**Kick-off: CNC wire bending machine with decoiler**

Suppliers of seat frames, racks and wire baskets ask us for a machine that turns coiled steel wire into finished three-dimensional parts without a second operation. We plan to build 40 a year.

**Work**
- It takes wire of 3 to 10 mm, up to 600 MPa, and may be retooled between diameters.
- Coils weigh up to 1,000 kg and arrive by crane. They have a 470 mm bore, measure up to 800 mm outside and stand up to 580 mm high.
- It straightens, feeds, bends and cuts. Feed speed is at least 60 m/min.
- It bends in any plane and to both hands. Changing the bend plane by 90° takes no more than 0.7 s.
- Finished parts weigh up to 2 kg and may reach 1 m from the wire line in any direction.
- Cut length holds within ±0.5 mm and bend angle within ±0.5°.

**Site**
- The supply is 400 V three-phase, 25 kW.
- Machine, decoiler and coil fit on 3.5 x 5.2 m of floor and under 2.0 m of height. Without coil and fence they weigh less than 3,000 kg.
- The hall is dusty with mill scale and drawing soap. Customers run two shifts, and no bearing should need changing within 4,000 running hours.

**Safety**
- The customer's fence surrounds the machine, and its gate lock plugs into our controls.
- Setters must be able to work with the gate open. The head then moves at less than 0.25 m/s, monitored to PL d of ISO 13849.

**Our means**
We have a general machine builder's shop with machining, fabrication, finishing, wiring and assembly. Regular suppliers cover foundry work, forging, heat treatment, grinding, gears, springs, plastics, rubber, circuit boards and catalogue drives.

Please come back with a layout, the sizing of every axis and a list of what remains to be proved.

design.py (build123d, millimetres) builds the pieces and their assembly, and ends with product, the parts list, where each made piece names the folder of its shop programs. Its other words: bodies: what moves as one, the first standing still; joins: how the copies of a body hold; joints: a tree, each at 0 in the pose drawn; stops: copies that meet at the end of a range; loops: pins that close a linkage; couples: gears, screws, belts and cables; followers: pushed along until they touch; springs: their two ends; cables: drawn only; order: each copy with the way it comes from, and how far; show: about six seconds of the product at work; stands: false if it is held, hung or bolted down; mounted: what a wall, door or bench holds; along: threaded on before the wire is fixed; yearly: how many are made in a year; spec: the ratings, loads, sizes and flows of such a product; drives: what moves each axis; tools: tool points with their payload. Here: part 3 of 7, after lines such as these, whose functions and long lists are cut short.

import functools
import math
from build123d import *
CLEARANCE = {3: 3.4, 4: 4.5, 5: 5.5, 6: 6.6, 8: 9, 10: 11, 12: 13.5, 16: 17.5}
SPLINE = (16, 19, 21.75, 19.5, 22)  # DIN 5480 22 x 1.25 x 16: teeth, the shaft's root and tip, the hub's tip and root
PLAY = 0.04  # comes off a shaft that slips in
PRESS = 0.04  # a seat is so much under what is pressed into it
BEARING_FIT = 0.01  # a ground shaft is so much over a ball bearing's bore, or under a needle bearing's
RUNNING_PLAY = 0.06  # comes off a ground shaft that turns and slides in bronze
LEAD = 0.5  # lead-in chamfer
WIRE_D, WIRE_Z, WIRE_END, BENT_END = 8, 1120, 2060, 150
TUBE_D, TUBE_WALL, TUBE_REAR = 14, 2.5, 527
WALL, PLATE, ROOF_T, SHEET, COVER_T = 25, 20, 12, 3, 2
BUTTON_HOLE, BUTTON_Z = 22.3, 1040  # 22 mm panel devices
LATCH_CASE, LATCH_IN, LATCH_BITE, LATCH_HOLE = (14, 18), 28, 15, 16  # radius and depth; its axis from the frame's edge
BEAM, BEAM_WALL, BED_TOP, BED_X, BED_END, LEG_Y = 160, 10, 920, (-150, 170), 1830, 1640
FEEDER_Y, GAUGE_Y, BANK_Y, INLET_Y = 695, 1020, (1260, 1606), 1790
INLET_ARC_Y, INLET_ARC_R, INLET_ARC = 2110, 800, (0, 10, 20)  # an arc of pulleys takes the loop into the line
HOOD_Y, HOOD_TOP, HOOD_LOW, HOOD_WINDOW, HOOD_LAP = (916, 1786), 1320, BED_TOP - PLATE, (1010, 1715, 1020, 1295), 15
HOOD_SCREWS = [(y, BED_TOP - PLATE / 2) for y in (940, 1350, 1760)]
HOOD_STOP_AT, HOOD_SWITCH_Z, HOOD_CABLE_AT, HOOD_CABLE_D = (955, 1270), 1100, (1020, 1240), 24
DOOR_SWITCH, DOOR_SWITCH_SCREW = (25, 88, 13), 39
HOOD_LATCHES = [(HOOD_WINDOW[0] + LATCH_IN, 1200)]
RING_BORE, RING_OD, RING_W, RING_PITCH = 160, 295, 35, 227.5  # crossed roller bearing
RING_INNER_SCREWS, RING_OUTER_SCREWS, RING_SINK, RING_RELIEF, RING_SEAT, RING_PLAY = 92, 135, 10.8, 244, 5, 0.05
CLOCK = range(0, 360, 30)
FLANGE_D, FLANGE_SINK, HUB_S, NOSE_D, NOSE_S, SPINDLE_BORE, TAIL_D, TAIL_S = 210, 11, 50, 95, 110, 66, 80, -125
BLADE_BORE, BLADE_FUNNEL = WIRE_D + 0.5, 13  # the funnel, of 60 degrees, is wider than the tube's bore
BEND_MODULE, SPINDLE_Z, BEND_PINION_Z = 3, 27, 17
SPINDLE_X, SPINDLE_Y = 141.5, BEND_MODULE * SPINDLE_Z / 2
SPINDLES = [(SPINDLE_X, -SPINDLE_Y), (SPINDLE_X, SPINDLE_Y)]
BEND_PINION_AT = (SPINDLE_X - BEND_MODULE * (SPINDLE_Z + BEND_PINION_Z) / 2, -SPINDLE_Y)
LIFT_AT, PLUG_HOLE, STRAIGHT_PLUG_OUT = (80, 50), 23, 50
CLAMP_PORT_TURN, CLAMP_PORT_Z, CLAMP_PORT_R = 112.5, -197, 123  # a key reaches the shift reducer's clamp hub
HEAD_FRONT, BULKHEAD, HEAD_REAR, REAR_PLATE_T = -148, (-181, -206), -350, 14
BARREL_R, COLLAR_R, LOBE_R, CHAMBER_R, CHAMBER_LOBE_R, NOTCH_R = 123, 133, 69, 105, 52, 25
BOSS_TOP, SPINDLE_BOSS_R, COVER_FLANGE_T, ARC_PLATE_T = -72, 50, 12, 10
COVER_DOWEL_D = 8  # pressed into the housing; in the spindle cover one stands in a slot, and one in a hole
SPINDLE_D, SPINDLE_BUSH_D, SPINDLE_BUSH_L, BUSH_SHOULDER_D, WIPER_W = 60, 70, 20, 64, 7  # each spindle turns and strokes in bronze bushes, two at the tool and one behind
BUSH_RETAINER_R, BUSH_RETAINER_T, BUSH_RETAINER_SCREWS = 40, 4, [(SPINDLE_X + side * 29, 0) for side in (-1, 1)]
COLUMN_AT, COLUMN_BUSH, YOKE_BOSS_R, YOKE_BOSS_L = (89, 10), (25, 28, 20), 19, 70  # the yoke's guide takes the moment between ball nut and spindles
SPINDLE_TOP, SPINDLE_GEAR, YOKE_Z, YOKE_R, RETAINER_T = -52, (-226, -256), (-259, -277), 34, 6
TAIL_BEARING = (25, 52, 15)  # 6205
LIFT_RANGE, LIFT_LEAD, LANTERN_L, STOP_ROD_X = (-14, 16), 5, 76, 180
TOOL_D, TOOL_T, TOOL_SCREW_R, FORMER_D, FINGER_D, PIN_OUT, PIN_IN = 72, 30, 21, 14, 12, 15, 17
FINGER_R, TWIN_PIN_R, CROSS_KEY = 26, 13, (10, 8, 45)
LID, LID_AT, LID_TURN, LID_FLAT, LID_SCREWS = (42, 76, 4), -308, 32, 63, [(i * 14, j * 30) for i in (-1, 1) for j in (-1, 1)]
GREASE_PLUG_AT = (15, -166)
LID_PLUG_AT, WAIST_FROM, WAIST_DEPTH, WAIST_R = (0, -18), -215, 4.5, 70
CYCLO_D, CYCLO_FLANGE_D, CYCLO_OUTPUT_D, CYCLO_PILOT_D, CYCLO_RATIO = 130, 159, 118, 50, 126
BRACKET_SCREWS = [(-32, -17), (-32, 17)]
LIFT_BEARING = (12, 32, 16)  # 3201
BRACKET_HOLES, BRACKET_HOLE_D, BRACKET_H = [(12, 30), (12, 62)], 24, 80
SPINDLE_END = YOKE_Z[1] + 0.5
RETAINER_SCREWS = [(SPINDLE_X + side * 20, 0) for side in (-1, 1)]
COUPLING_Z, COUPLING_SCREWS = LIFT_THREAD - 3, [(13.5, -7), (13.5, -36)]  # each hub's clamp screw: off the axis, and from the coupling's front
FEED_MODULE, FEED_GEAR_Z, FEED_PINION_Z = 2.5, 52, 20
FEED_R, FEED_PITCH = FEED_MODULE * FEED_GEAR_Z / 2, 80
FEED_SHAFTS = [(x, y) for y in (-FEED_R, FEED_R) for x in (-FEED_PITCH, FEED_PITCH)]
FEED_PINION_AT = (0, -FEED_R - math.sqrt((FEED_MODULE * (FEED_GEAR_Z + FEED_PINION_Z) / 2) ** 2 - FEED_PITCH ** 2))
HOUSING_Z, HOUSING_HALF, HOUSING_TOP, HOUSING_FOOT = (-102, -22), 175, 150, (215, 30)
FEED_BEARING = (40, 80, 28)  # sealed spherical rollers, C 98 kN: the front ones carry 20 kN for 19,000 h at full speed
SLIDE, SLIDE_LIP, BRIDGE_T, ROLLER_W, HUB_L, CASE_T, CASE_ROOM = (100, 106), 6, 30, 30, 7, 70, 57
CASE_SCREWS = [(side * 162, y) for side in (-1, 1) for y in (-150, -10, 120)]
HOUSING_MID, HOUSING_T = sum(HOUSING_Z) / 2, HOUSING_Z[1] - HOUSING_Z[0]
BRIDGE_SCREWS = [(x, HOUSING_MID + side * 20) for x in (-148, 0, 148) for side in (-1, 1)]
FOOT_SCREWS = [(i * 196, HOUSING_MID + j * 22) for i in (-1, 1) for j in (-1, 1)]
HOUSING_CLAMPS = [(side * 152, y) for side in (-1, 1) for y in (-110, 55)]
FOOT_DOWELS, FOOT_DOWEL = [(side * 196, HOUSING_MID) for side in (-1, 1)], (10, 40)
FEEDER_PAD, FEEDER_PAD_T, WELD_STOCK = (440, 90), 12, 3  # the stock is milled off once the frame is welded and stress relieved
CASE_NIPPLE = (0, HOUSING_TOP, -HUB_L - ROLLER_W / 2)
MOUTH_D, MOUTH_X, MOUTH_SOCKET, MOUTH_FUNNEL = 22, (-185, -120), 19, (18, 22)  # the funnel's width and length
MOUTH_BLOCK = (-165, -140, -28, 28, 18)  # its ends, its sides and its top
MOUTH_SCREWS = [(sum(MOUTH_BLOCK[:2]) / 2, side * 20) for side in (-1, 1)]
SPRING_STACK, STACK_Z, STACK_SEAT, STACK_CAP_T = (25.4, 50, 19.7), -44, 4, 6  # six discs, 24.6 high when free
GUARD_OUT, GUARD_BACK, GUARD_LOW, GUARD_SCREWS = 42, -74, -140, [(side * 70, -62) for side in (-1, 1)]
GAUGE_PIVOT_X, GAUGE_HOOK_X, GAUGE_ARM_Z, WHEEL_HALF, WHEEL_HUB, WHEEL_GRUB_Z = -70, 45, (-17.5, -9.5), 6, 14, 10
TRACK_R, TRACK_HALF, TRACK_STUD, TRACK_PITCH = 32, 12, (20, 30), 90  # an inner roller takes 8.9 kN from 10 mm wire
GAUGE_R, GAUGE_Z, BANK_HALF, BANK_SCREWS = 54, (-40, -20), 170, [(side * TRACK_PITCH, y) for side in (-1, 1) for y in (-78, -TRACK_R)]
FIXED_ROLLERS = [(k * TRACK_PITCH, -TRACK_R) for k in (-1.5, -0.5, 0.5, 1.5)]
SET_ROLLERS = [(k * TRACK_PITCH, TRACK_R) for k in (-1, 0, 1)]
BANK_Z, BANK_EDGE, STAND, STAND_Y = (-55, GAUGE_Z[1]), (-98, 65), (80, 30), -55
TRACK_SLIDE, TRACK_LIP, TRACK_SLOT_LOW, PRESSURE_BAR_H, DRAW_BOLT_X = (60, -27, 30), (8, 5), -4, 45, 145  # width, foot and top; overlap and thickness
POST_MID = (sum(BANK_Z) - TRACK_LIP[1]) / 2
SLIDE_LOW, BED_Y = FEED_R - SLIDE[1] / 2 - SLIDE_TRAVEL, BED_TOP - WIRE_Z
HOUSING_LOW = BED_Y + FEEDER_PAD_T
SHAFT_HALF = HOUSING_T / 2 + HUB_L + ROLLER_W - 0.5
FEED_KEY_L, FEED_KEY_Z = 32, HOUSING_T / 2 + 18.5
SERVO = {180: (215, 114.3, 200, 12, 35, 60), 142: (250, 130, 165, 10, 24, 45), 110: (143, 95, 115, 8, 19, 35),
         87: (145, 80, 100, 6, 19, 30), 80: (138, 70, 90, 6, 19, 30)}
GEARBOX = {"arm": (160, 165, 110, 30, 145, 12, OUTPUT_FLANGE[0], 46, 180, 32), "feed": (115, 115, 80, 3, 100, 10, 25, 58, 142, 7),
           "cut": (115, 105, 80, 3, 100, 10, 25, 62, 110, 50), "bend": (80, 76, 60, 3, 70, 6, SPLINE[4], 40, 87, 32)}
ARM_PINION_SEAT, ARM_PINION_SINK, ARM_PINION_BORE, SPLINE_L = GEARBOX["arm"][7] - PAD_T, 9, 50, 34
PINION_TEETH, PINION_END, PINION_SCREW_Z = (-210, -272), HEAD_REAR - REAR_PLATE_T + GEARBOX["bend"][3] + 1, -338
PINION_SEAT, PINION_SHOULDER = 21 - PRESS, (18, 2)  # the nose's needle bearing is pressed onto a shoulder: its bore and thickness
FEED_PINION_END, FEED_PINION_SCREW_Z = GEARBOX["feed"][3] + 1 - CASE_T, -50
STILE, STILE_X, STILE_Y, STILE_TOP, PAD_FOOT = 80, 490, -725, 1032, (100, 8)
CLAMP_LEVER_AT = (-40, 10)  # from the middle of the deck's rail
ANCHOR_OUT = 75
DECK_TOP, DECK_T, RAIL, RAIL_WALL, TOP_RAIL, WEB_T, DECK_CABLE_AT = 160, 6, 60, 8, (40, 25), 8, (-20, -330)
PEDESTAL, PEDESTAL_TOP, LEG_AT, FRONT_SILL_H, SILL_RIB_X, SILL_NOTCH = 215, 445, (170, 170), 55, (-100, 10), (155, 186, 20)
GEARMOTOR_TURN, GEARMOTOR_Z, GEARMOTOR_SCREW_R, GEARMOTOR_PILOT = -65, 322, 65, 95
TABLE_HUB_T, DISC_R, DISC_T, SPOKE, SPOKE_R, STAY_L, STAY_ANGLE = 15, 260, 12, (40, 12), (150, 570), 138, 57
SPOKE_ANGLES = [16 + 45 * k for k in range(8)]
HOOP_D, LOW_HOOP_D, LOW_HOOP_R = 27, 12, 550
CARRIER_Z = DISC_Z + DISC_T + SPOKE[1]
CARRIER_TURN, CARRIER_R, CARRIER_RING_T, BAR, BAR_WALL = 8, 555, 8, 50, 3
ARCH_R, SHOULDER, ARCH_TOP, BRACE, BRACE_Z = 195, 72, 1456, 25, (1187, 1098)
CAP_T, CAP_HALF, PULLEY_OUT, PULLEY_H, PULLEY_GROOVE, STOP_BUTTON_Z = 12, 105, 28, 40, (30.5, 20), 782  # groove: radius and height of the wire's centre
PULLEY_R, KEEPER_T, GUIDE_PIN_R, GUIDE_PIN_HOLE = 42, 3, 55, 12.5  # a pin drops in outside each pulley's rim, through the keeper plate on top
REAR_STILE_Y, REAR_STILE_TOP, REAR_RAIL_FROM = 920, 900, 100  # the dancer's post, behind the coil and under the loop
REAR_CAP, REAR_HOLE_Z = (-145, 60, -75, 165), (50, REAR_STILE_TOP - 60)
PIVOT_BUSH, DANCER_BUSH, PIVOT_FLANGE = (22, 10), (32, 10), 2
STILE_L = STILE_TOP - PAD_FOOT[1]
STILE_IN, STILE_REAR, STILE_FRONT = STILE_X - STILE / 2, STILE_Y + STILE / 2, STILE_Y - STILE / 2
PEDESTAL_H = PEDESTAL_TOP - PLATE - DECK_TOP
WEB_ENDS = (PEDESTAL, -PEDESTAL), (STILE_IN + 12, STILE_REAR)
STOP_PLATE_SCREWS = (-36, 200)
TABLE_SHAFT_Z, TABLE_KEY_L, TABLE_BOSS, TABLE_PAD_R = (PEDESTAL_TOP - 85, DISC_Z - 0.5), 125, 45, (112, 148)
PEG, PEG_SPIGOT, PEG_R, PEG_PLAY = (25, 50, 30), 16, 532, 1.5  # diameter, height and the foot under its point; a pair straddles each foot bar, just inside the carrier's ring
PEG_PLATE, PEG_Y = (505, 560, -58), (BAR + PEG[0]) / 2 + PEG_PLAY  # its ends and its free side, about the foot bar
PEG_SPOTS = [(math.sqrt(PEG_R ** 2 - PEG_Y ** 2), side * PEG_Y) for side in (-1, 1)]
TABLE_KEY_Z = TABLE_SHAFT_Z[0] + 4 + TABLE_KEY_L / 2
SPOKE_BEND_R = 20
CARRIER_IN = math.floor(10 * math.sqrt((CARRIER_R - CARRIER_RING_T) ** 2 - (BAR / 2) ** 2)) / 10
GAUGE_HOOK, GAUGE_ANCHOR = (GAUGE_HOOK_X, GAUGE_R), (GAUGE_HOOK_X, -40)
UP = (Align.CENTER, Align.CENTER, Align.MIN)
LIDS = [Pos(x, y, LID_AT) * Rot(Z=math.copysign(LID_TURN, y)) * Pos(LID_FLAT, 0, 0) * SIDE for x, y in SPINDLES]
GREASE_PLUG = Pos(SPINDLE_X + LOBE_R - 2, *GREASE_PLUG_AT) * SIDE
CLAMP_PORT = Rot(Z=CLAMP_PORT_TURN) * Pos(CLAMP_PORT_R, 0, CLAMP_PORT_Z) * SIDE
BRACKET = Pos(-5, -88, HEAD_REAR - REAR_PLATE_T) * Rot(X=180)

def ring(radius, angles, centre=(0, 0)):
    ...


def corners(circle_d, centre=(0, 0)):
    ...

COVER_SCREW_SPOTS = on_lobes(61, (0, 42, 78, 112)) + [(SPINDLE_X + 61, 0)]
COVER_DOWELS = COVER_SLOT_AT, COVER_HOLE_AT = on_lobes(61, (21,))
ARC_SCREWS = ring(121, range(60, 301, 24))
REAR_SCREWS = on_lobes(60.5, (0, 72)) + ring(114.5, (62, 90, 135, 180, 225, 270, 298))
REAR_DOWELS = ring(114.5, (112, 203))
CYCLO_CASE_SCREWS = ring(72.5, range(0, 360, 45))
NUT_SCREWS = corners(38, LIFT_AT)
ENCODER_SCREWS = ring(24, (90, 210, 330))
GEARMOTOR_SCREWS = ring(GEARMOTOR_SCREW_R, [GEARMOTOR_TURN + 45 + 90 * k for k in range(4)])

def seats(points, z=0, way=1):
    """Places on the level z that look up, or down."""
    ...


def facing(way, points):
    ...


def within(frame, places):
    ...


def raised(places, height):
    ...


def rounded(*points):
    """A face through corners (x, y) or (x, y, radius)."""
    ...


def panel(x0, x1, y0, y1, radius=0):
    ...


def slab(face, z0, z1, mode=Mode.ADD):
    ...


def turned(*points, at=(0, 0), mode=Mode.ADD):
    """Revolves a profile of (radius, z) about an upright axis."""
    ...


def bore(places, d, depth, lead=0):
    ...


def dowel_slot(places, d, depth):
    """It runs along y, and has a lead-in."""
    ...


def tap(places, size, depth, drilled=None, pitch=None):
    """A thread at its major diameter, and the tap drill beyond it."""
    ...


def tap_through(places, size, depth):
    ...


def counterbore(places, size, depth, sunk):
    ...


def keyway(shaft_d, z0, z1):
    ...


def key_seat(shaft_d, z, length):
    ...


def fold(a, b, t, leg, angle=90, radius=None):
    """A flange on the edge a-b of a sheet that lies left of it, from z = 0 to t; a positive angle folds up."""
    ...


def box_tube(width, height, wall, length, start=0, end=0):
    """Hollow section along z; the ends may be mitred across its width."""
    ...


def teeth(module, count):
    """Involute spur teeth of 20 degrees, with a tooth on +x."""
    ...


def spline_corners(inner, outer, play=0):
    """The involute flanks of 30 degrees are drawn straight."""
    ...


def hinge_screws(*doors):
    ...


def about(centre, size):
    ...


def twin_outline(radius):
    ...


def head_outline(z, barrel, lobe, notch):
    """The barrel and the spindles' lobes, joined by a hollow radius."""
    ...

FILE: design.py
@functools.cache
def head_skin():
    """The casting's outside and rear chamber, with stock on both ends."""
    front, rear = BULKHEAD
    with BuildPart() as head:
        loft([head_outline(HEAD_FRONT + 3, COLLAR_R - 1, LOBE_R - 1, NOTCH_R), head_outline(front, COLLAR_R, LOBE_R, NOTCH_R),
              head_outline(front - 8, COLLAR_R - 3, LOBE_R - 0.2, NOTCH_R), head_outline(front - 16, BARREL_R + 1, LOBE_R - 0.4, NOTCH_R),
              head_outline(HEAD_REAR - 3, BARREL_R - 2, LOBE_R - 3.4, NOTCH_R)], ruled=True)
        loft([head_outline(rear, CHAMBER_R - 4, CHAMBER_LOBE_R - 5, 47), head_outline(rear - 1.5, CHAMBER_R - 1.5, CHAMBER_LOBE_R - 2.5, 44.5),
              head_outline(rear - 4, CHAMBER_R, CHAMBER_LOBE_R - 1, 43), head_outline(HEAD_REAR - 4, CHAMBER_R + 4, CHAMBER_LOBE_R + 3, 39)], ruled=True, mode=Mode.SUBTRACT)
        start, end = Vector(SPINDLE_X + LOBE_R + WAIST_R, 0, WAIST_FROM), Vector(SPINDLE_X + LOBE_R - 3.4 - WAIST_DEPTH + WAIST_R, 0, HEAD_REAR - 3)
        with Locations(Plane(start, z_dir=end - start)):  # a waist between the lobes, which deepens to the rear
            Cylinder(WAIST_R, (end - start).length + 10, align=UP, mode=Mode.SUBTRACT)
    return head.part


def plug_flat():
    x, y = GREASE_PLUG.position.X, GREASE_PLUG_AT[0]
    return panel(x, x + 30, y - 24, y + 24, 11)


def make_head_housing():
    skin, (front, rear) = head_skin(), BULKHEAD
    with BuildPart() as head:
        add(skin)
        split(bisect_by=Plane.XY.offset(HEAD_FRONT), keep=Keep.BOTTOM)
        split(bisect_by=Plane.XY.offset(HEAD_REAR))
        slab(head_outline(0, CHAMBER_R, CHAMBER_LOBE_R, 42), front, HEAD_FRONT, Mode.SUBTRACT)
        bore(seats([(0, 0)], front), CYCLO_D, front - rear, LEAD)
        bore(seats(SPINDLES, front), BUSH_SHOULDER_D, front - rear)
        bore(seats(SPINDLES, front), SPINDLE_BUSH_D - PRESS, SPINDLE_BUSH_L, LEAD)
        tap(seats(BUSH_RETAINER_SCREWS, front), 8, 18)
        bore(seats([COLUMN_AT], front), COLUMN_BUSH[0] - PRESS, front - rear, LEAD)
        bore(seats([BEND_PINION_AT], front), PINION_SHOULDER[0], front - rear)
        bore(seats([BEND_PINION_AT], front), PINION_SEAT, front - rear - PINION_SHOULDER[1], LEAD)
        tap_through(seats(CYCLO_CASE_SCREWS, front), 6, front - rear)
        tap(seats(COVER_SCREW_SPOTS + ARC_SCREWS, HEAD_FRONT), 5, 13)
        bore(seats(COVER_DOWELS, HEAD_FRONT), COVER_DOWEL_D - PRESS / 2, 13, LEAD)
        tap(seats(REAR_SCREWS, HEAD_REAR, -1), 5, 14)
        bore(seats(REAR_DOWELS, HEAD_REAR, -1), 6 - PRESS / 2, 13, LEAD)
        for lid in LIDS:
            extrude(lid * panel(-30, 30, -60, LID[1] / 2 + 1), amount=10, mode=Mode.SUBTRACT)
            tap_through(within(lid, seats(LID_SCREWS)), 4, 14)
            bore(within(lid, seats([LID_PLUG_AT])), 20, 14)
        slab(plug_flat(), front, HEAD_FRONT, Mode.SUBTRACT)
        tap_through([GREASE_PLUG], 16, 17)
        tap(raised([CLAMP_PORT], 8), 12, 24, CLAMP_PORT_R + 10 - CYCLO_D / 2)
    return head.part


@functools.cache
def spindle_cover_skin():
    """The casting, with stock on both faces."""
    top = HEAD_FRONT + COVER_FLANGE_T
    with BuildPart() as cover:
        loft([Pos(0, 0, HEAD_FRONT - 3) * twin_outline(LOBE_R), Pos(0, 0, top - 2) * twin_outline(LOBE_R - 0.5), Pos(0, 0, top) * twin_outline(LOBE_R - 2)], ruled=True)
        for spindle in SPINDLES:
            turned((0, top), (SPINDLE_BOSS_R + 5, top), (SPINDLE_BOSS_R + 1, top + 2, 6), (SPINDLE_BOSS_R - 3, BOSS_TOP - 3, 8), (SPINDLE_BOSS_R - 8, BOSS_TOP + 3), (0, BOSS_TOP + 3), at=spindle)
        loft([Pos(SPINDLE_X, 0, top) * panel(-46, 46, -SPINDLE_Y, SPINDLE_Y), Pos(SPINDLE_X, 0, BOSS_TOP - 4) * panel(-40, 40, -SPINDLE_Y, SPINDLE_Y)])
    return cover.part


def make_spindle_cover():
    skin = spindle_cover_skin()
    with BuildPart() as cover:
        add(skin)
        split(bisect_by=Plane.XY.offset(HEAD_FRONT))
        split(bisect_by=Plane.XY.offset(BOSS_TOP), keep=Keep.BOTTOM)
        bore(seats(SPINDLES, BOSS_TOP), BUSH_SHOULDER_D, BOSS_TOP - HEAD_FRONT)
        bore(seats(SPINDLES, BOSS_TOP), SPINDLE_BUSH_D - PRESS, WIPER_W + 2 * SPINDLE_BUSH_L, LEAD)
        counterbore(seats(COVER_SCREW_SPOTS, HEAD_FRONT + COVER_FLANGE_T), 5, COVER_FLANGE_T, 3)
        bore(seats([COVER_HOLE_AT], HEAD_FRONT, -1), COVER_DOWEL_D, COVER_FLANGE_T, LEAD)
        dowel_slot(seats([COVER_SLOT_AT], HEAD_FRONT, -1), COVER_DOWEL_D, COVER_FLANGE_T)
    return cover.part


def make_bush_retainer():
    """It holds the rear spindle bushes on their shoulders, and laps over the end of the guide column."""
    r = BUSH_RETAINER_R
    with BuildPart() as plate:
        slab(panel(COLUMN_AT[0] + 5, SPINDLE_X + r, -SPINDLE_Y - r, SPINDLE_Y + r, r), 0, BUSH_RETAINER_T)
        bore(seats(SPINDLES, BUSH_RETAINER_T), BUSH_SHOULDER_D, BUSH_RETAINER_T)
        bore(seats(BUSH_RETAINER_SCREWS, BUSH_RETAINER_T), CLEARANCE[8], BUSH_RETAINER_T)
    return plate.part


def make_arc_plate():
    with BuildPart() as plate:
        with BuildSketch():
            Circle(COLLAR_R)
            add(twin_outline(LOBE_R + 0.8), mode=Mode.SUBTRACT)
            Circle(CYCLO_OUTPUT_D / 2 + 2, mode=Mode.SUBTRACT)
        extrude(amount=ARC_PLATE_T)
        counterbore(seats(ARC_SCREWS, ARC_PLATE_T), 5, ARC_PLATE_T, 5)
    return plate.part


def make_rear_plate():
    _, _, pilot, pilot_h, circle, screw, *_ = GEARBOX["bend"]
    t = REAR_PLATE_T
    with BuildPart() as plate:
        slab(head_outline(0, BARREL_R + 1, LOBE_R - 1, NOTCH_R), -t, 0)
        chamfer(plate.edges().group_by(Axis.Z)[0], 3)
        bore(seats([BEND_PINION_AT], -t, -1), 42, t)
        bore(seats([BEND_PINION_AT], -t, -1), pilot, pilot_h + 1, LEAD)
        bore(seats(corners(circle, BEND_PINION_AT)), CLEARANCE[screw], t)
        bore(seats([LIFT_AT], -t, -1), LIFT_BEARING[1] - 4, t)
        bore(seats([LIFT_AT], -t, -1), LIFT_BEARING[1], 10, LEAD)
        tap_through(seats(corners(SERVO[87][2], LIFT_AT), -t, -1), 6, t)
        bore(seats(REAR_SCREWS), CLEARANCE[5], t)
        bore(seats(REAR_DOWELS), 6 + PRESS / 2, t)
        bore(seats([COLUMN_AT]), COLUMN_BUSH[0] + PRESS / 2, t)
        bore(seats(shift_sockets()), PLUG_HOLE, t)
        tap_through(within(Pos(0, 0, -HEAD_REAR) * BRACKET, seats(BRACKET_SCREWS)), 5, t)
    return plate.part


def make_lid():
    with BuildPart() as lid:
        slab(panel(*about((0, 0), LID), 3), 0, LID[2])
        bore(seats(LID_SCREWS, LID[2]), CLEARANCE[4], LID[2])
        tap_through(seats([LID_PLUG_AT], LID[2]), 10, LID[2])
    return lid.part


def make_cable_bracket():
    t = SHEET
    with BuildPart() as bracket:
        slab(panel(-45, -2 * t, -30, 30), 0, t)
        fold((-2 * t, -30), (-2 * t, 30), t, BRACKET_H - 2 * t)
        bore(seats(BRACKET_SCREWS, t), CLEARANCE[5], t)
        bore(facing((1, 0, 0), [(0, y, z) for y, z in BRACKET_HOLES]), BRACKET_HOLE_D, t)
    return bracket.part


def make_lantern():
    _, pilot, circle, screw, *_ = SERVO[87]
    with BuildPart() as lantern:
        slab(panel(-43.5, 43.5, -43.5, 43.5, 6), -LANTERN_L, 0)
        bore(seats([(0, 0)]), LIFT_BEARING[1] - 4, LANTERN_L)
        bore(seats([(0, 0)]), LIFT_BEARING[1], LIFT_BEARING[2] - 10, LEAD)
        bore(seats([(0, 0)], -LANTERN_L, -1), 50, LANTERN_L - 10)
        bore(seats([(0, 0)], -LANTERN_L, -1), pilot, 4, LEAD)
        bore(seats(corners(circle)), CLEARANCE[screw], LANTERN_L)
        bore(facing((0, 1, 0), [(x, 43.5, COUPLING_Z + z - HEAD_REAR + REAR_PLATE_T) for x, z in COUPLING_SCREWS]), 14, 30)  # a key reaches both of the coupling's clamp screws
    return lantern.part


def cross_slot(z0, z1):
    slab(panel(-CROSS_KEY[0] / 2 - 0.02, CROSS_KEY[0] / 2 + 0.02, -CROSS_KEY[2] / 2 - 0.5, CROSS_KEY[2] / 2 + 0.5, CROSS_KEY[0] / 2 + 0.02), z0, z1, Mode.SUBTRACT)


def make_bend_spindle():
    r, tail, (front, rear), shoulder = (SPINDLE_D - RUNNING_PLAY) / 2, (TAIL_BEARING[0] + BEARING_FIT) / 2, SPINDLE_GEAR, YOKE_Z[1] + TAIL_BEARING[2]
    with BuildPart() as spindle:
        slab(teeth(BEND_MODULE, SPINDLE_Z), rear, front)
        turned((0, SPINDLE_END), (tail - LEAD, SPINDLE_END), (tail, SPINDLE_END + LEAD), (tail, shoulder), (16, shoulder), (16, rear), (r, rear), (r, SPINDLE_TOP - 1), (r - 1, SPINDLE_TOP), (0, SPINDLE_TOP))
        cross_slot(SPINDLE_TOP - CROSS_KEY[1] / 2, SPINDLE_TOP)
        tap(seats(corners(2 * TOOL_SCREW_R), SPINDLE_TOP), 6, 16)
        tap(seats([(0, 0)], SPINDLE_END, -1), 8, 20)
    return spindle.part

def make_tail_washer():
    with BuildPart() as washer:
        turned((CLEARANCE[8] / 2, 0), (16, 0), (16, 3.5), (15.5, 4), (CLEARANCE[8] / 2, 4))
    return washer.part


def make_bend_pinion():
    (front, rear), r = PINION_TEETH, 18
    with BuildPart() as pinion:
        slab(teeth(BEND_MODULE, BEND_PINION_Z), rear, front)
        turned((0, PINION_END), (r - LEAD, PINION_END), (r, PINION_END + LEAD), (r, front), (7.49, front), (7.49, front + 19), (6.5, front + 20), (0, front + 20))
        bore(seats([(0, 0)], PINION_END, -1), SPLINE[3], SPLINE_L + 10, LEAD)
        slab(rounded(*spline_corners(*SPLINE[3:], 0.005)), PINION_END, PINION_END + SPLINE_L + 2, Mode.SUBTRACT)
        tap_through(facing((1, 0, 0), [(r, 0, PINION_SCREW_Z)]), 6, 9)
    return pinion.part


def make_yoke():
    (top, under), (_, seat, width), end = YOKE_Z, TAIL_BEARING, YOKE_Z[0] - YOKE_BOSS_L
    with BuildPart() as yoke:
        x, y, r, flank = SPINDLE_X, SPINDLE_Y + YOKE_R, YOKE_R, COLUMN_AT[1] - YOKE_BOSS_R - 0.5
        tab = [(x - r, flank, 9), (LIFT_AT[0] - 20, flank, 20), (LIFT_AT[0] - 20, LIFT_AT[1] + 20, 8), (x - r, LIFT_AT[1] + 20, 20), (x - 20, y, 20)]
        lug = [(x + r, 20, 9), (STOP_ROD_X + 8, 8, 8), (STOP_ROD_X + 8, -8, 8), (x + r, -20, 9)]
        slab(rounded(*tab, (x + r, y, r), *lug, (x + r, -y, r), (x - r, -y, r)), under, top)
        turned((0, end), (YOKE_BOSS_R, end), (YOKE_BOSS_R, under), (0, under), at=COLUMN_AT)  # it runs on the guide column
        bore(seats([COLUMN_AT], end, -1), COLUMN_BUSH[1], YOKE_BOSS_L, LEAD)  # H7; the bushes bring their own interference
        tap_through(seats([(STOP_ROD_X, 0)], top), 8, top - under)
        bore(seats(SPINDLES, under, -1), seat - 6, top - under)
        bore(seats(SPINDLES, under, -1), seat, width, LEAD)
        bore(seats([LIFT_AT], under, -1), 28, top - under, LEAD)
        tap_through(seats(NUT_SCREWS, under, -1), 5, top - under)
        tap_through(seats(RETAINER_SCREWS, under, -1), 8, top - under)
    return yoke.part


def make_bearing_retainer():
    with BuildPart() as plate:
        slab(twin_outline(YOKE_R - 1), 0, RETAINER_T)
        bore(seats(SPINDLES, RETAINER_T), TAIL_BEARING[1] - 6, RETAINER_T)
        bore(seats(RETAINER_SCREWS, RETAINER_T), CLEARANCE[8], RETAINER_T)
    return plate.part


def tool_disc():
    turned((0, 0), (TOOL_D / 2 - LEAD, 0), (TOOL_D / 2, LEAD), (TOOL_D / 2, TOOL_T - 2), (TOOL_D / 2 - 2, TOOL_T), (0, TOOL_T))
    cross_slot(0, CROSS_KEY[1] / 2 + 0.2)
    counterbore(seats(corners(2 * TOOL_SCREW_R), TOOL_T), 6, TOOL_T, 8)


def make_finger_tool():
    with BuildPart() as tool:
        tool_disc()
        bore(seats([(0, 0)], TOOL_T), FORMER_D - PRESS, PIN_IN, LEAD)
        bore(seats([(FINGER_R, 0)], TOOL_T), FINGER_D - PRESS, PIN_IN, LEAD)
    return tool.part


def make_twin_pin_tool():
    with BuildPart() as tool:
        tool_disc()
        bore(seats([(-TWIN_PIN_R, 0), (TWIN_PIN_R, 0)], TOOL_T), FINGER_D - PRESS, PIN_IN, LEAD)
    return tool.part


# Feeder and straighteners
def bearing_seats(points, half):
    """A bore with a bearing's seat at each end, about z = 0."""
    _, seat, width = FEED_BEARING
    bore(seats(points, half), seat - 9, 2 * half)
    for way in (-1, 1):
        bore(seats(points, way * half, way), seat - BEARING_FIT, half - HOUSING_T / 2 + width, LEAD)


def make_feed_housing():
    (foot, foot_h), half = HOUSING_FOOT, HOUSING_T / 2
    with BuildPart() as housing:
        with BuildSketch():
            side = [(foot, HOUSING_LOW), (foot, HOUSING_LOW + foot_h), (HOUSING_HALF, HOUSING_LOW + foot_h, 11), (HOUSING_HALF, HOUSING_TOP)]
            add(rounded(*side, *[(-p[0], *p[1:]) for p in side[::-1]]))
            for x in (-FEED_PITCH, FEED_PITCH):
                add(panel(x - SLIDE[0] / 2, x + SLIDE[0] / 2, SLIDE_LOW, 2 * HOUSING_TOP, 11), mode=Mode.SUBTRACT)
        extrude(amount=half, both=True)
        bearing_seats(FEED_SHAFTS[:2], half)
        tap(seats(CASE_SCREWS, -half, -1), 8, 18)
        bore(seats(HOUSING_CLAMPS, half), CLEARANCE[10], HOUSING_T)  # clamping holes
        tap(facing((0, 1, 0), [(x, HOUSING_TOP, z - HOUSING_MID) for x, z in BRIDGE_SCREWS]), 12, 24)
        for side in (-1, 1):
            tap(facing((side, 0, 0), [(side * HOUSING_HALF, y, z - HOUSING_MID) for y, z in GUARD_SCREWS]), 6, 12)
        for spots, d in ((FOOT_SCREWS, CLEARANCE[12]), (FOOT_DOWELS, FOOT_DOWEL[0] + PRESS / 2)):
            bore(facing((0, 1, 0), [(x, HOUSING_LOW + foot_h, z - HOUSING_MID) for x, z in spots]), d, foot_h)
        tap(seats(MOUTH_SCREWS, half), 6, 14)
    return housing.part


def make_slide_block():
    (width, height), half = SLIDE, HOUSING_T / 2
    with BuildPart() as block:
        edge = [(width / 2 - 12, -height / 2), (width / 2 + 8, 20 - height / 2), (width / 2 + 8, height / 2, 6)]
        slab(rounded(*edge, *[(-p[0], *p[1:]) for p in edge[::-1]]), -half - SLIDE_LIP, half + SLIDE_LIP)
        for side in (-1, 1):  # slideways; the lips guide it on the posts
            slab(panel(*sorted((side * (width / 2 - 0.05), side * width)), -height, height), -half - 0.1, half + 0.1, Mode.SUBTRACT)
        bearing_seats([(0, 0)], half + SLIDE_LIP)
        bore(facing((0, 1, 0), [(0, height / 2, STACK_Z - HOUSING_MID)]), SPRING_STACK[1] + 1, STACK_SEAT)
    return block.part


def make_spring_cap():
    """Its spigot guides the disc springs."""
    pin, r = 12.5, SPRING_STACK[1] / 2
    with BuildPart() as cap:
        turned((0, -18), (pin - 1, -18), (pin, -17), (pin, 0), (r, 0), (r, STACK_CAP_T - 1), (r - 1, STACK_CAP_T), (0, STACK_CAP_T))
    return cap.part


def make_feed_bridge():
    with BuildPart() as bridge:
        slab(panel(-HOUSING_HALF, HOUSING_HALF, -HOUSING_T / 2, HOUSING_T / 2), 0, BRIDGE_T)
        bore(seats([(x, z - HOUSING_MID) for x, z in BRIDGE_SCREWS], BRIDGE_T), CLEARANCE[12], BRIDGE_T)
        tap_through(seats([(x, HOUSING_MID - STACK_Z) for x in (-FEED_PITCH, FEED_PITCH)], BRIDGE_T), 20, BRIDGE_T)
    return bridge.part


def make_feed_shaft():
    r, shoulder = FEED_BEARING[0] / 2, HOUSING_T / 2 - FEED_BEARING[2]
    end = [(r + 4, shoulder), (r + BEARING_FIT / 2, shoulder), (r + BEARING_FIT / 2, HOUSING_T / 2), (r - PLAY / 2, HOUSING_T / 2 + 1), (r - PLAY / 2, SHAFT_HALF - 1), (r - 1, SHAFT_HALF), (0, SHAFT_HALF)]
    with BuildPart() as shaft:
        turned(*end, *[(x, -z) for x, z in end[::-1]])
        for way in (-1, 1):
            key_seat(40, way * FEED_KEY_Z, FEED_KEY_L)
            tap(seats([(0, 0)], way * SHAFT_HALF, way), 12, 24)
    return shaft.part


def make_feed_roller():
    half, r = ROLLER_W / 2, FEED_R - 0.75
    with BuildPart() as roller:
        turned((0, -half - HUB_L), (25, -half - HUB_L), (25, -half), (r - 1, -half), (r, 1 - half), (r, half - 1), (r - 1, half), (0, half))
        with Locations((0, 0, 0)):
            Torus(FEED_R + 0.1, WIRE_D / 2 + 0.1, mode=Mode.SUBTRACT)
        bore(seats([(0, 0)], -half - HUB_L, -1), 40, ROLLER_W + HUB_L, 1)
        keyway(40, -half - HUB_L, half)
    return roller.part


def make_feed_gear():
    with BuildPart() as gear:
        slab(teeth(FEED_MODULE, FEED_GEAR_Z), -HUB_L - ROLLER_W, -HUB_L)
        turned((0, -HUB_L), (25, -HUB_L), (25, 0), (0, 0))
        bore(seats([(0, 0)]), 40, ROLLER_W + HUB_L, 1)
        keyway(40, -HUB_L - ROLLER_W, 0)
    return gear.part


def make_feed_pinion():
    with BuildPart() as pinion:
        slab(teeth(FEED_MODULE, FEED_PINION_Z), -HUB_L - ROLLER_W, -HUB_L)
        turned((0, FEED_PINION_END), (20.5, FEED_PINION_END), (21, FEED_PINION_END + LEAD), (21, -HUB_L - ROLLER_W), (0, -HUB_L - ROLLER_W))
        bore(seats([(0, 0)], FEED_PINION_END, -1), 25, -HUB_L - FEED_PINION_END, LEAD)
        keyway(25, FEED_PINION_END, -HUB_L)
        tap_through(facing((1, 0, 0), [(21, 0, FEED_PINION_SCREW_Z)]), 6, 8)
    return pinion.part


def make_feed_gear_case():
    _, _, pilot, _, circle, screw, *_ = GEARBOX["feed"]
    with BuildPart() as case:
        slab(panel(-HOUSING_HALF, HOUSING_HALF, BED_Y + 15, HOUSING_TOP, 12), -CASE_T, 0)
        slab(panel(-152, 152, -156, 138, 22), -CASE_ROOM, 0, Mode.SUBTRACT)
        bore(seats([FEED_PINION_AT], -CASE_T, -1), pilot, CASE_T, LEAD)
        bore(seats(corners(circle, FEED_PINION_AT), -CASE_T, -1), CLEARANCE[screw], CASE_T - CASE_ROOM)
        bore(seats(CASE_SCREWS), CLEARANCE[8], CASE_T)
        tap_through(facing((0, 1, 0), [CASE_NIPPLE]), 6, 12)
    return case.part


def make_mouth_block():
    x0, x1, y0, y1, top = MOUTH_BLOCK
    with BuildPart() as block:
        slab(panel(x0, x1, y0, y1, 2), HOUSING_Z[1], top)
        bore(facing((1, 0, 0), [(x1, 0, 0)]), MOUTH_D, x1 - x0, LEAD)
        bore(seats(MOUTH_SCREWS, top), CLEARANCE[6], top - HOUSING_Z[1])
        tap_through(seats([(MOUTH_SCREWS[0][0], 0)], top), 6, top - MOUTH_D / 2 + 1)
    return block.part


def make_mouth_bush():
    """It takes the wire from the rollers in a funnel, and the guide tube's rear end turns in its socket."""
    r, length, bore_r, seat, (wide, run) = (MOUTH_D - PLAY) / 2, MOUTH_X[1] - MOUTH_X[0], BLADE_BORE / 2, TUBE_D / 2 + 0.1, MOUTH_FUNNEL
    with BuildPart() as bush:
        turned((seat + 1.5, 0), (r - 1, 0), (r, 1), (r, length - LEAD), (r - LEAD, length), (wide / 2, length), (bore_r, length - run), (bore_r, MOUTH_SOCKET), (seat, MOUTH_SOCKET), (seat, 1.5))
    return bush.part


def make_roller_guard():
    t, half, top, low = COVER_T, HOUSING_HALF - COVER_T, HOUSING_TOP - 2 * COVER_T, GUARD_LOW + COVER_T
    with BuildPart() as guard:
        slab(panel(-half, half, low, top), 0, t)
        fold((half, low + 4), (half, top - 4), t, GUARD_OUT - GUARD_BACK - t, -90)
        fold((-half, top - 4), (-half, low + 4), t, GUARD_OUT - GUARD_BACK - t, -90)
        fold((half - 4, top), (4 - half, top), t, GUARD_OUT - HOUSING_Z[1] - SLIDE_LIP - 2 * t, -90)
        fold((4 - half, low), (half - 4, low), t, GUARD_OUT - HOUSING_Z[1] - 2 * t, -90)
        for side, gap in ((-1, MOUTH_D / 2 + 1), (1, 5.5)):  # it comes off over the mouth bush and the wire
            extrude(Plane.YZ * panel(-gap, gap, 2 * GUARD_BACK - GUARD_OUT, gap - GUARD_OUT, gap), amount=2 * half, dir=(side, 0, 0), mode=Mode.SUBTRACT)
            bore(facing((side, 0, 0), [(side * (HOUSING_HALF + t), y, z - GUARD_OUT) for y, z in GUARD_SCREWS]), CLEARANCE[6], t)
    return guard.part


def make_gauge_plate():
    left, right, neck, top = GAUGE_PIVOT_X - 25, GAUGE_HOOK_X + 15, GAUGE_PIVOT_X + 25, GAUGE_R + 25
    with BuildPart() as plate:
        slab(rounded((left, BED_Y), (right, BED_Y), (right, 0, 10), (neck, 0, 15), (neck, top, 25), (left, top, 25)), 0, PLATE)
        bore(seats([(GAUGE_PIVOT_X, GAUGE_R)], PLATE), PIVOT_BUSH[0], PLATE)
        tap_through(seats([(0, -TRACK_R)], PLATE), TRACK_STUD[0], PLATE)
        tap_through(seats([GAUGE_ANCHOR], PLATE), 8, PLATE)
    return plate.part


def make_gauge_arm():
    t = GAUGE_ARM_Z[1] - GAUGE_ARM_Z[0]
    with BuildPart() as arm:
        with BuildSketch():
            add(panel(GAUGE_PIVOT_X - 15, GAUGE_HOOK_X + 15, -15, 15, 15))
            Circle(32)
        extrude(amount=t)
        bore(seats([(0, 0)], t), 36.5, t)
        bore(seats(ENCODER_SCREWS, t), CLEARANCE[4], t)
        tap_through(seats([(GAUGE_PIVOT_X, 0)], t), 12, t)
        tap_through(seats([(GAUGE_HOOK_X, 0)], t), 8, t)
    return arm.part


def make_measuring_wheel():
    r, half = GAUGE_R - WIRE_D / 2, WHEEL_HALF
    with BuildPart() as wheel:
        turned((0, half - 3), (r - 5, half - 3), (r - 5, -half), (r - 1, -half), (r, 1 - half), (r, half - 1), (r - 1, half), (11, half), (11, WHEEL_HUB), (0, WHEEL_HUB))
        bore(seats([(0, 0)], WHEEL_HUB), 10, WHEEL_HUB)
        tap_through(facing((1, 0, 0), [(11, 0, WHEEL_GRUB_Z)]), 4, 8)
    return wheel.part


def make_straightener_plate():
    t, (width, *_), lip = BANK_Z[1] - BANK_Z[0], TRACK_SLIDE, TRACK_LIP[1]
    with BuildPart() as plate:
        slab(panel(-BANK_HALF, BANK_HALF, *BANK_EDGE), 0, t)
        slab(panel(-BANK_HALF, BANK_HALF, TRACK_SLOT_LOW - 4, BANK_EDGE[1]), t - lip, t, Mode.SUBTRACT)  # the slides' lips run here
        for x, _ in SET_ROLLERS:
            slab(panel(x - width / 2, x + width / 2, TRACK_SLOT_LOW, 2 * BANK_EDGE[1], 9), 0, t, Mode.SUBTRACT)
        tap_through(seats(FIXED_ROLLERS, t), TRACK_STUD[0], t)
        tap(facing((0, 1, 0), [(side * DRAW_BOLT_X, BANK_EDGE[1], POST_MID - BANK_Z[0]) for side in (-1, 1)]), 16, 30)
        bore(seats(BANK_SCREWS, t), CLEARANCE[10], t)
    return plate.part


def make_roller_slide():
    (width, foot, top), (lap, lip), (back, front) = TRACK_SLIDE, TRACK_LIP, BANK_Z
    with BuildPart() as slide:
        edge = [(width / 2 - 8, foot), (width / 2 + lap, foot + lap + 8), (width / 2 + lap, top, 3)]
        slab(rounded(*edge, *[(-p[0], *p[1:]) for p in edge[::-1]]), back - lip, front)
        for side in (-1, 1):  # slideways
            slab(panel(*sorted((side * (width / 2 - 0.05), side * width)), -width, width), back - 0.05, front - lip + 0.05, Mode.SUBTRACT)
        tap_through(seats([(0, 0)], front), TRACK_STUD[0], front - back + lip)
    return slide.part


def make_pressure_bar():
    """It carries the push screws. Its two bolts are backed off to thread a coil, and draw it down on the plate again with the setting kept."""
    half = BANK_Z[1] - TRACK_LIP[1] - POST_MID
    with BuildPart() as bar:
        slab(panel(-BANK_HALF, BANK_HALF, -half, half), 0, PRESSURE_BAR_H)
        tap_through(seats([(x, 0) for x, _ in SET_ROLLERS], PRESSURE_BAR_H), 12, PRESSURE_BAR_H)
        bore(seats([(side * DRAW_BOLT_X, 0) for side in (-1, 1)], PRESSURE_BAR_H), CLEARANCE[16], PRESSURE_BAR_H)
    return bar.part


def make_feeder_pad():
    with BuildPart() as pad:
        slab(panel(*about((0, HOUSING_MID), FEEDER_PAD)), 0, FEEDER_PAD_T)
        bore(seats(FOOT_SCREWS, FEEDER_PAD_T), CLEARANCE[12], FEEDER_PAD_T)
        bore(seats(FOOT_DOWELS, FEEDER_PAD_T), FOOT_DOWEL[0] - PRESS / 2, FEEDER_PAD_T, LEAD)
    return pad.part


def make_tall_stand():
    width, t = STAND
    with BuildPart() as stand:
        slab(panel(-width / 2, width / 2 - WELD_STOCK, -t / 2, t / 2), 0, STAND_Y + width / 2 - BED_Y)
        tap(facing((1, 0, 0), [(width / 2 - WELD_STOCK, 0, y - BED_Y) for _, y in BANK_SCREWS[:2]]), 10, 24)
    return stand.part


def make_low_stand():
    width, t = STAND
    with BuildPart() as stand:
        slab(panel(-width / 2, width / 2, -t / 2, t / 2), 0, BANK_Z[0] - BED_Y)
        tap(seats([(y - STAND_Y, 0) for _, y in BANK_SCREWS[:2]], BANK_Z[0] - BED_Y), 10, 24)
    return stand.part


def make_inlet_plate():
    with BuildPart() as plate:
        slab(rounded((-40, BED_Y), (40, BED_Y), (40, 40, 40), (-40, 40, 40)), 0, PLATE)
        bore(seats([(0, 0)], PLATE), 24, PLATE)
    return plate.part


def inlet_pulleys():
    return ring(INLET_ARC_R - PULLEY_GROOVE[0], [180 - angle for angle in INLET_ARC], (INLET_ARC_R, INLET_ARC_Y))


def pulley_holes(keepers, t):
    """Each frame stands on its pulley's axis, with +x towards the guide pin."""
    tap_through(keepers, 12, t)
    bore([keeper * Pos(GUIDE_PIN_R, 0, 0) for keeper in keepers], GUIDE_PIN_HOLE, t)


def inlet_keepers():
    return [Pos(*at, 0) * Rot(Z=180 - angle) for at, angle in zip(inlet_pulleys(), INLET_ARC)]


def make_inlet_arm():
    (_, y0), *_, (x1, y1) = inlet_pulleys()
    with BuildPart() as arm:
        slab(rounded((-35, INLET_Y + PLATE), (35, INLET_Y + PLATE), (65, y0, 100), (x1 + 40, y1 + 15, 25), (x1 - 65, y1 + 55, 25), (-62, y0 + 60, 100)), -PLATE, 0)
        pulley_holes(inlet_keepers(), PLATE)
    return arm.part


def make_inlet_bush():
    r, hole = 12 + PLAY / 2, WIRE_D / 2 + 1
    with BuildPart() as bush:
        turned((hole, -PLATE), (r - 1, -PLATE), (r, 1 - PLATE), (r, 0), (19, 0), (19, 14), (18, 15), (16, 15), (hole, 0))
    return bush.part


def make_bed_hood():
    """Back and top; it keeps hands out of the straighteners and the measuring wheel."""
    t, top = COVER_T, HOOD_TOP - 2 * COVER_T
    with BuildPart() as hood:
        slab(panel(*HOOD_Y, HOOD_LOW, top), 0, t)
        fold((HOOD_Y[1], top), (HOOD_Y[0], top), t, BED_X[1] - BED_X[0] - t)
        bore(seats(HOOD_SCREWS, t), CLEARANCE[6], t)
        bore(seats([HOOD_CABLE_AT], t), HOOD_CABLE_D, t)
    return hood.part


def make_hood_end():
    with BuildPart() as end:
        slab(rounded((BED_X[0], BED_TOP), (BED_X[1], BED_TOP), (BED_X[1], HOOD_TOP - COVER_T), (BED_X[0], HOOD_TOP - COVER_T, 3)), 0, COVER_T)
        bore(seats([(0, WIRE_Z)], COVER_T), 16, COVER_T)
    return end.part


def switch_screws(y):
    return [(y, HOOD_SWITCH_Z + side * DOOR_SWITCH_SCREW) for side in (-1, 1)]


def switch_spots():
    """The interlock's sensor on the hood, and its key on the door."""
    return [HOOD_WINDOW[0] - HOOD_LAP + side * (DOOR_SWITCH[0] / 2 + 2) for side in (-1, 1)]


def make_hood_front():
    with BuildPart() as front:
        with BuildSketch():
            add(panel(*HOOD_Y, HOOD_LOW, HOOD_TOP, 2))
            add(panel(*HOOD_WINDOW, 10), mode=Mode.SUBTRACT)
        extrude(amount=SHEET)
        bore(seats(HOOD_SCREWS, SHEET), CLEARANCE[6], SHEET)
        bore(seats([HOOD_STOP_AT], SHEET), BUTTON_HOLE, SHEET)
        bore(seats([(switch_spots()[0], HOOD_SWITCH_Z)], SHEET), 10, SHEET)  # the interlock's lead
        tap_through(seats(switch_screws(switch_spots()[0]), SHEET), 4, SHEET)
        tap_through(seats([(seat.position.Y, seat.position.Z) for seat in hinge_screws("hood")], SHEET), 5, SHEET)
    return front.part


def make_hood_door():
    y0, y1, z0, z1 = HOOD_WINDOW
    with BuildPart() as door:
        slab(panel(y0 - HOOD_LAP, y1 + HOOD_LAP, z0 - HOOD_LAP, z1 + HOOD_LAP, 5), 0, SHEET)
        bore(seats(HOOD_LATCHES, SHEET), LATCH_HOLE, SHEET)
        tap_through(seats(switch_screws(switch_spots()[1]), SHEET), 4, SHEET)
    return door.part


# Decoiler
def make_left_stile():
    with BuildPart() as stile:
        box_tube(STILE, STILE, 4, STILE_L)
        bore(facing((0, 1, 0), [(0, STILE / 2, z - PAD_FOOT[1]) for z in (70, STILE_TOP - 60)]), 14, 4)  # sensor cable
    return stile.part


def make_right_stile():
    with BuildPart() as stile:
        box_tube(STILE, STILE, 4, STILE_L)
        bore(facing((0, -1, 0), [(0, -STILE / 2, STOP_BUTTON_Z - PAD_FOOT[1])]), 52, 4)
        tap_through(facing((0, -1, 0), [(0, -STILE / 2, STOP_BUTTON_Z + z - PAD_FOOT[1]) for z in STOP_PLATE_SCREWS]), 4, 4)
        bore(facing((0, 1, 0), [(0, STILE / 2, 70 - PAD_FOOT[1])]), 14, 4)  # stop button's cable
    return stile.part


def make_rear_stile():
    with BuildPart() as stile:
        box_tube(STILE, STILE, 4, REAR_STILE_TOP - PAD_FOOT[1])
        for side, z in zip((-1, 1), REAR_HOLE_Z):  # sensor cables
            bore(facing((0, side, 0), [(0, side * STILE / 2, z - PAD_FOOT[1])]), 20, 4)
    return stile.part


def make_rear_rail():
    with BuildPart() as rail:
        box_tube(RAIL, RAIL, 4, REAR_STILE_Y - STILE / 2 - REAR_RAIL_FROM)
    return rail.part


def make_stop_plate():
    with BuildPart() as plate:
        slab(panel(-29, 29, STOP_PLATE_SCREWS[0] - 10, STOP_PLATE_SCREWS[1] + 10, 5), 0, COVER_T)
        bore(seats([(0, 0)], COVER_T), BUTTON_HOLE, COVER_T)
        bore(seats([(0, z) for z in STOP_PLATE_SCREWS], COVER_T), CLEARANCE[4], COVER_T)
    return plate.part


def make_foot_pad():
    with BuildPart() as pad:
        slab(panel(*about((0, 0), (PAD_FOOT[0], PAD_FOOT[0])), 5), 0, PAD_FOOT[1])
        bore(seats([(0, 0)], PAD_FOOT[1]), 14, PAD_FOOT[1])  # vent
    return pad.part


def make_anchor_pad():
    half, t = PAD_FOOT[0] / 2, PAD_FOOT[1]
    with BuildPart() as pad:
        slab(panel(-half, half, -half, ANCHOR_OUT + 25, 5), 0, t)
        bore(seats([(0, 0), (0, ANCHOR_OUT)], t), 14, t)  # vent, floor anchor
    return pad.part


def make_rear_leg():
    with BuildPart() as leg:
        box_tube(STILE, STILE, 4, DECK_TOP - DECK_T - PAD_FOOT[1])
    return leg.part


def make_deck_rail():
    with BuildPart() as rail:
        box_tube(RAIL, RAIL, RAIL_WALL, 2 * STILE_IN)
        tap_through(facing((-1, 0, 0), [(-RAIL / 2, CLAMP_LEVER_AT[1], STILE_IN + CLAMP_LEVER_AT[0])]), 8, RAIL_WALL)
    return rail.part


def make_top_rail():
    with BuildPart() as rail:
        box_tube(*TOP_RAIL, 2, 2 * STILE_IN)
        bore(facing((0, -1, 0), [(0, -TOP_RAIL[1] / 2, 40)]), 5, 2)  # vent
    return rail.part


def make_deck():
    side = [(STILE_IN, STILE_FRONT + RAIL - 1.6), (STILE_IN, STILE_REAR), (STILE_IN + 30, STILE_REAR), (PEDESTAL + 15, -PEDESTAL), (PEDESTAL + 15, PEDESTAL + 15, 10)]
    with BuildPart() as deck:
        with BuildSketch():
            add(rounded(*side, *[(-p[0], *p[1:]) for p in side[::-1]]))
        extrude(amount=DECK_T)
        bore(seats([DECK_CABLE_AT], DECK_T), 40, DECK_T)
    return deck.part


def make_pedestal_side():
    with BuildPart() as side:
        slab(panel(-PEDESTAL, PEDESTAL, 0, PEDESTAL_H), 0, WEB_T)
    return side.part


def make_pedestal_back():
    with BuildPart() as back:
        slab(panel(WEB_T - PEDESTAL, PEDESTAL - WEB_T, 0, PEDESTAL_H), 0, WEB_T)
    return back.part


def make_pedestal_sill():
    with BuildPart() as sill:
        slab(panel(WEB_T - PEDESTAL, PEDESTAL - WEB_T, 0, FRONT_SILL_H), 0, WEB_T)
        slab(panel(*SILL_NOTCH[:2], -SILL_NOTCH[2], SILL_NOTCH[2], 3), 0, WEB_T, Mode.SUBTRACT)
    return sill.part


def make_sill_rib():
    with BuildPart() as rib:
        slab(rounded((0, 0), (0, 42), (-10, 42), (-70, 8), (-70, 0)), 0, WEB_T)
    return rib.part


def make_web():
    length = math.dist(*WEB_ENDS) - 4
    with BuildPart() as web:
        slab(rounded((0, 0), (length, 0), (length, PEDESTAL_H - 25), (length - 50, PEDESTAL_H), (0, PEDESTAL_H)), -WEB_T / 2, WEB_T / 2)
    return web.part


def make_pedestal_top():
    with BuildPart() as top:
        slab(panel(-PEDESTAL, PEDESTAL, -PEDESTAL, PEDESTAL, 3), -PLATE, RING_SEAT)
        bore(seats([(0, 0)], RING_SEAT), RING_OD + RING_PLAY, RING_SEAT, 1)  # it centres the bearing on the gear motor's pilot
        bore(seats([(0, 0)]), RING_RELIEF, 2)
        bore(seats([(0, 0)], -2), GEARMOTOR_PILOT, PLATE)
        counterbore(seats(GEARMOTOR_SCREWS, -2), 10, PLATE - 2, 8)
        tap_through(seats(ring(RING_OUTER_SCREWS, CLOCK)), 10, PLATE)
    return top.part


def make_table_hub():
    r, low = (RING_BORE - PLAY) / 2, -TABLE_BOSS
    with BuildPart() as hub:
        turned((0, low), (39, low), (40, low + 1), (40, -26), (r - 1, -26), (r, -25), (r, 0), (FLANGE_D / 2, 0), (FLANGE_D / 2, TABLE_HUB_T - 1), (FLANGE_D / 2 - 1, TABLE_HUB_T), (0, TABLE_HUB_T))
        bore(seats([(0, 0)], low, -1), 40, TABLE_HUB_T - low, 1)
        keyway(40, low, TABLE_HUB_T)
        bore(seats(ring(RING_INNER_SCREWS, CLOCK), TABLE_HUB_T), CLEARANCE[10], TABLE_HUB_T)
    return hub.part


def make_table_shaft():
    (low, top), r = TABLE_SHAFT_Z, (40 - PLAY) / 2
    with BuildPart() as shaft:
        turned((0, low), (r - 1, low), (r, low + 1), (r, top - 1), (r - 1, top), (0, top))
        key_seat(40, TABLE_KEY_Z, TABLE_KEY_L)
    return shaft.part


def make_table_disc():
    with BuildPart() as disc:
        Cylinder(DISC_R, DISC_T, align=UP)
        bore(seats(ring(RING_INNER_SCREWS, CLOCK), DISC_T), CLEARANCE[10] + 2, DISC_T)
    return disc.part


def make_table_pad():
    with BuildPart() as pad:
        with BuildSketch():
            Circle(TABLE_PAD_R[1])
            Circle(TABLE_PAD_R[0], mode=Mode.SUBTRACT)
        extrude(amount=SPOKE[1])
    return pad.part


def make_peg_plate():
    """It is welded to the edge of a spoke, and lies on the low hoop under a foot bar."""
    (x0, x1, free), turn = PEG_PLATE, math.radians(SPOKE_ANGLES[0] - CARRIER_TURN)
    edge = [(x, x * math.tan(turn) - SPOKE[0] / 2 / math.cos(turn)) for x in (x1, x0)]
    with BuildPart() as plate:
        slab(rounded((x0, free, 10), (x1, free, 10), *edge), 0, SPOKE[1])
        bore(seats(PEG_SPOTS, SPOKE[1]), PEG_SPIGOT + 0.2, SPOKE[1])
    return plate.part


def make_drive_peg():
    """Its point leads the carrier in, and its foot drives or brakes a foot bar; the spigot is plug welded from below."""
    (d, height, foot), r, end = PEG, PEG_SPIGOT / 2, 3 - SPOKE[1]
    with BuildPart() as peg:
        turned((0, end), (r - 1, end), (r, end + 1), (r, 0), (d / 2, 0), (d / 2, foot), (1, height), (0, height))
    return peg.part


def make_spoke():
    width, t = SPOKE
    with BuildPart() as spoke:
        slab(panel(*SPOKE_R, -width / 2, width / 2), 0, t)
        fold((SPOKE_R[1], -width / 2), (SPOKE_R[1], width / 2), t, STAY_L, STAY_ANGLE, SPOKE_BEND_R)
    return spoke.part

def hoop_centre():
    """Radius and height of the basket's hoop, on the tips of the spokes."""
    turn, r, reach = math.radians(STAY_ANGLE), SPOKE_BEND_R + SPOKE[1] / 2, STAY_L + HOOP_D / 2 + 0.2
    return round(SPOKE_R[1] + r * math.sin(turn) + reach * math.cos(turn), 1), round(SPOKE[1] / 2 + r * (1 - math.cos(turn)) + reach * math.sin(turn), 1)


def make_basket_hoop():
    with BuildPart() as hoop:
        Torus(hoop_centre()[0], HOOP_D / 2)
        Torus(hoop_centre()[0], HOOP_D / 2 - 2.5, mode=Mode.SUBTRACT)
    return hoop.part


def make_low_hoop():
    with BuildPart() as hoop:
        Torus(LOW_HOOP_R, LOW_HOOP_D / 2)
    return hoop.part


def make_carrier_ring():
    with BuildPart() as band:
        with BuildSketch():
            Circle(CARRIER_R)
            Circle(CARRIER_R - CARRIER_RING_T, mode=Mode.SUBTRACT)
        extrude(amount=BAR)
    return band.part


def carrier_bar(length, start=0, end=0):
    with BuildPart() as bar:
        box_tube(BAR, BAR, BAR_WALL, length, start, end)
    return bar.part


def make_long_foot_bar():
    return carrier_bar(2 * CARRIER_IN)


def make_short_foot_bar():
    return carrier_bar(CARRIER_IN - BAR / 2)


def make_carrier_leg():
    return carrier_bar(ARCH_TOP - SHOULDER - CARRIER_Z - BAR, 0, 22.5)


def make_carrier_shoulder():
    return carrier_bar(SHOULDER * math.sqrt(2), -22.5, 22.5)
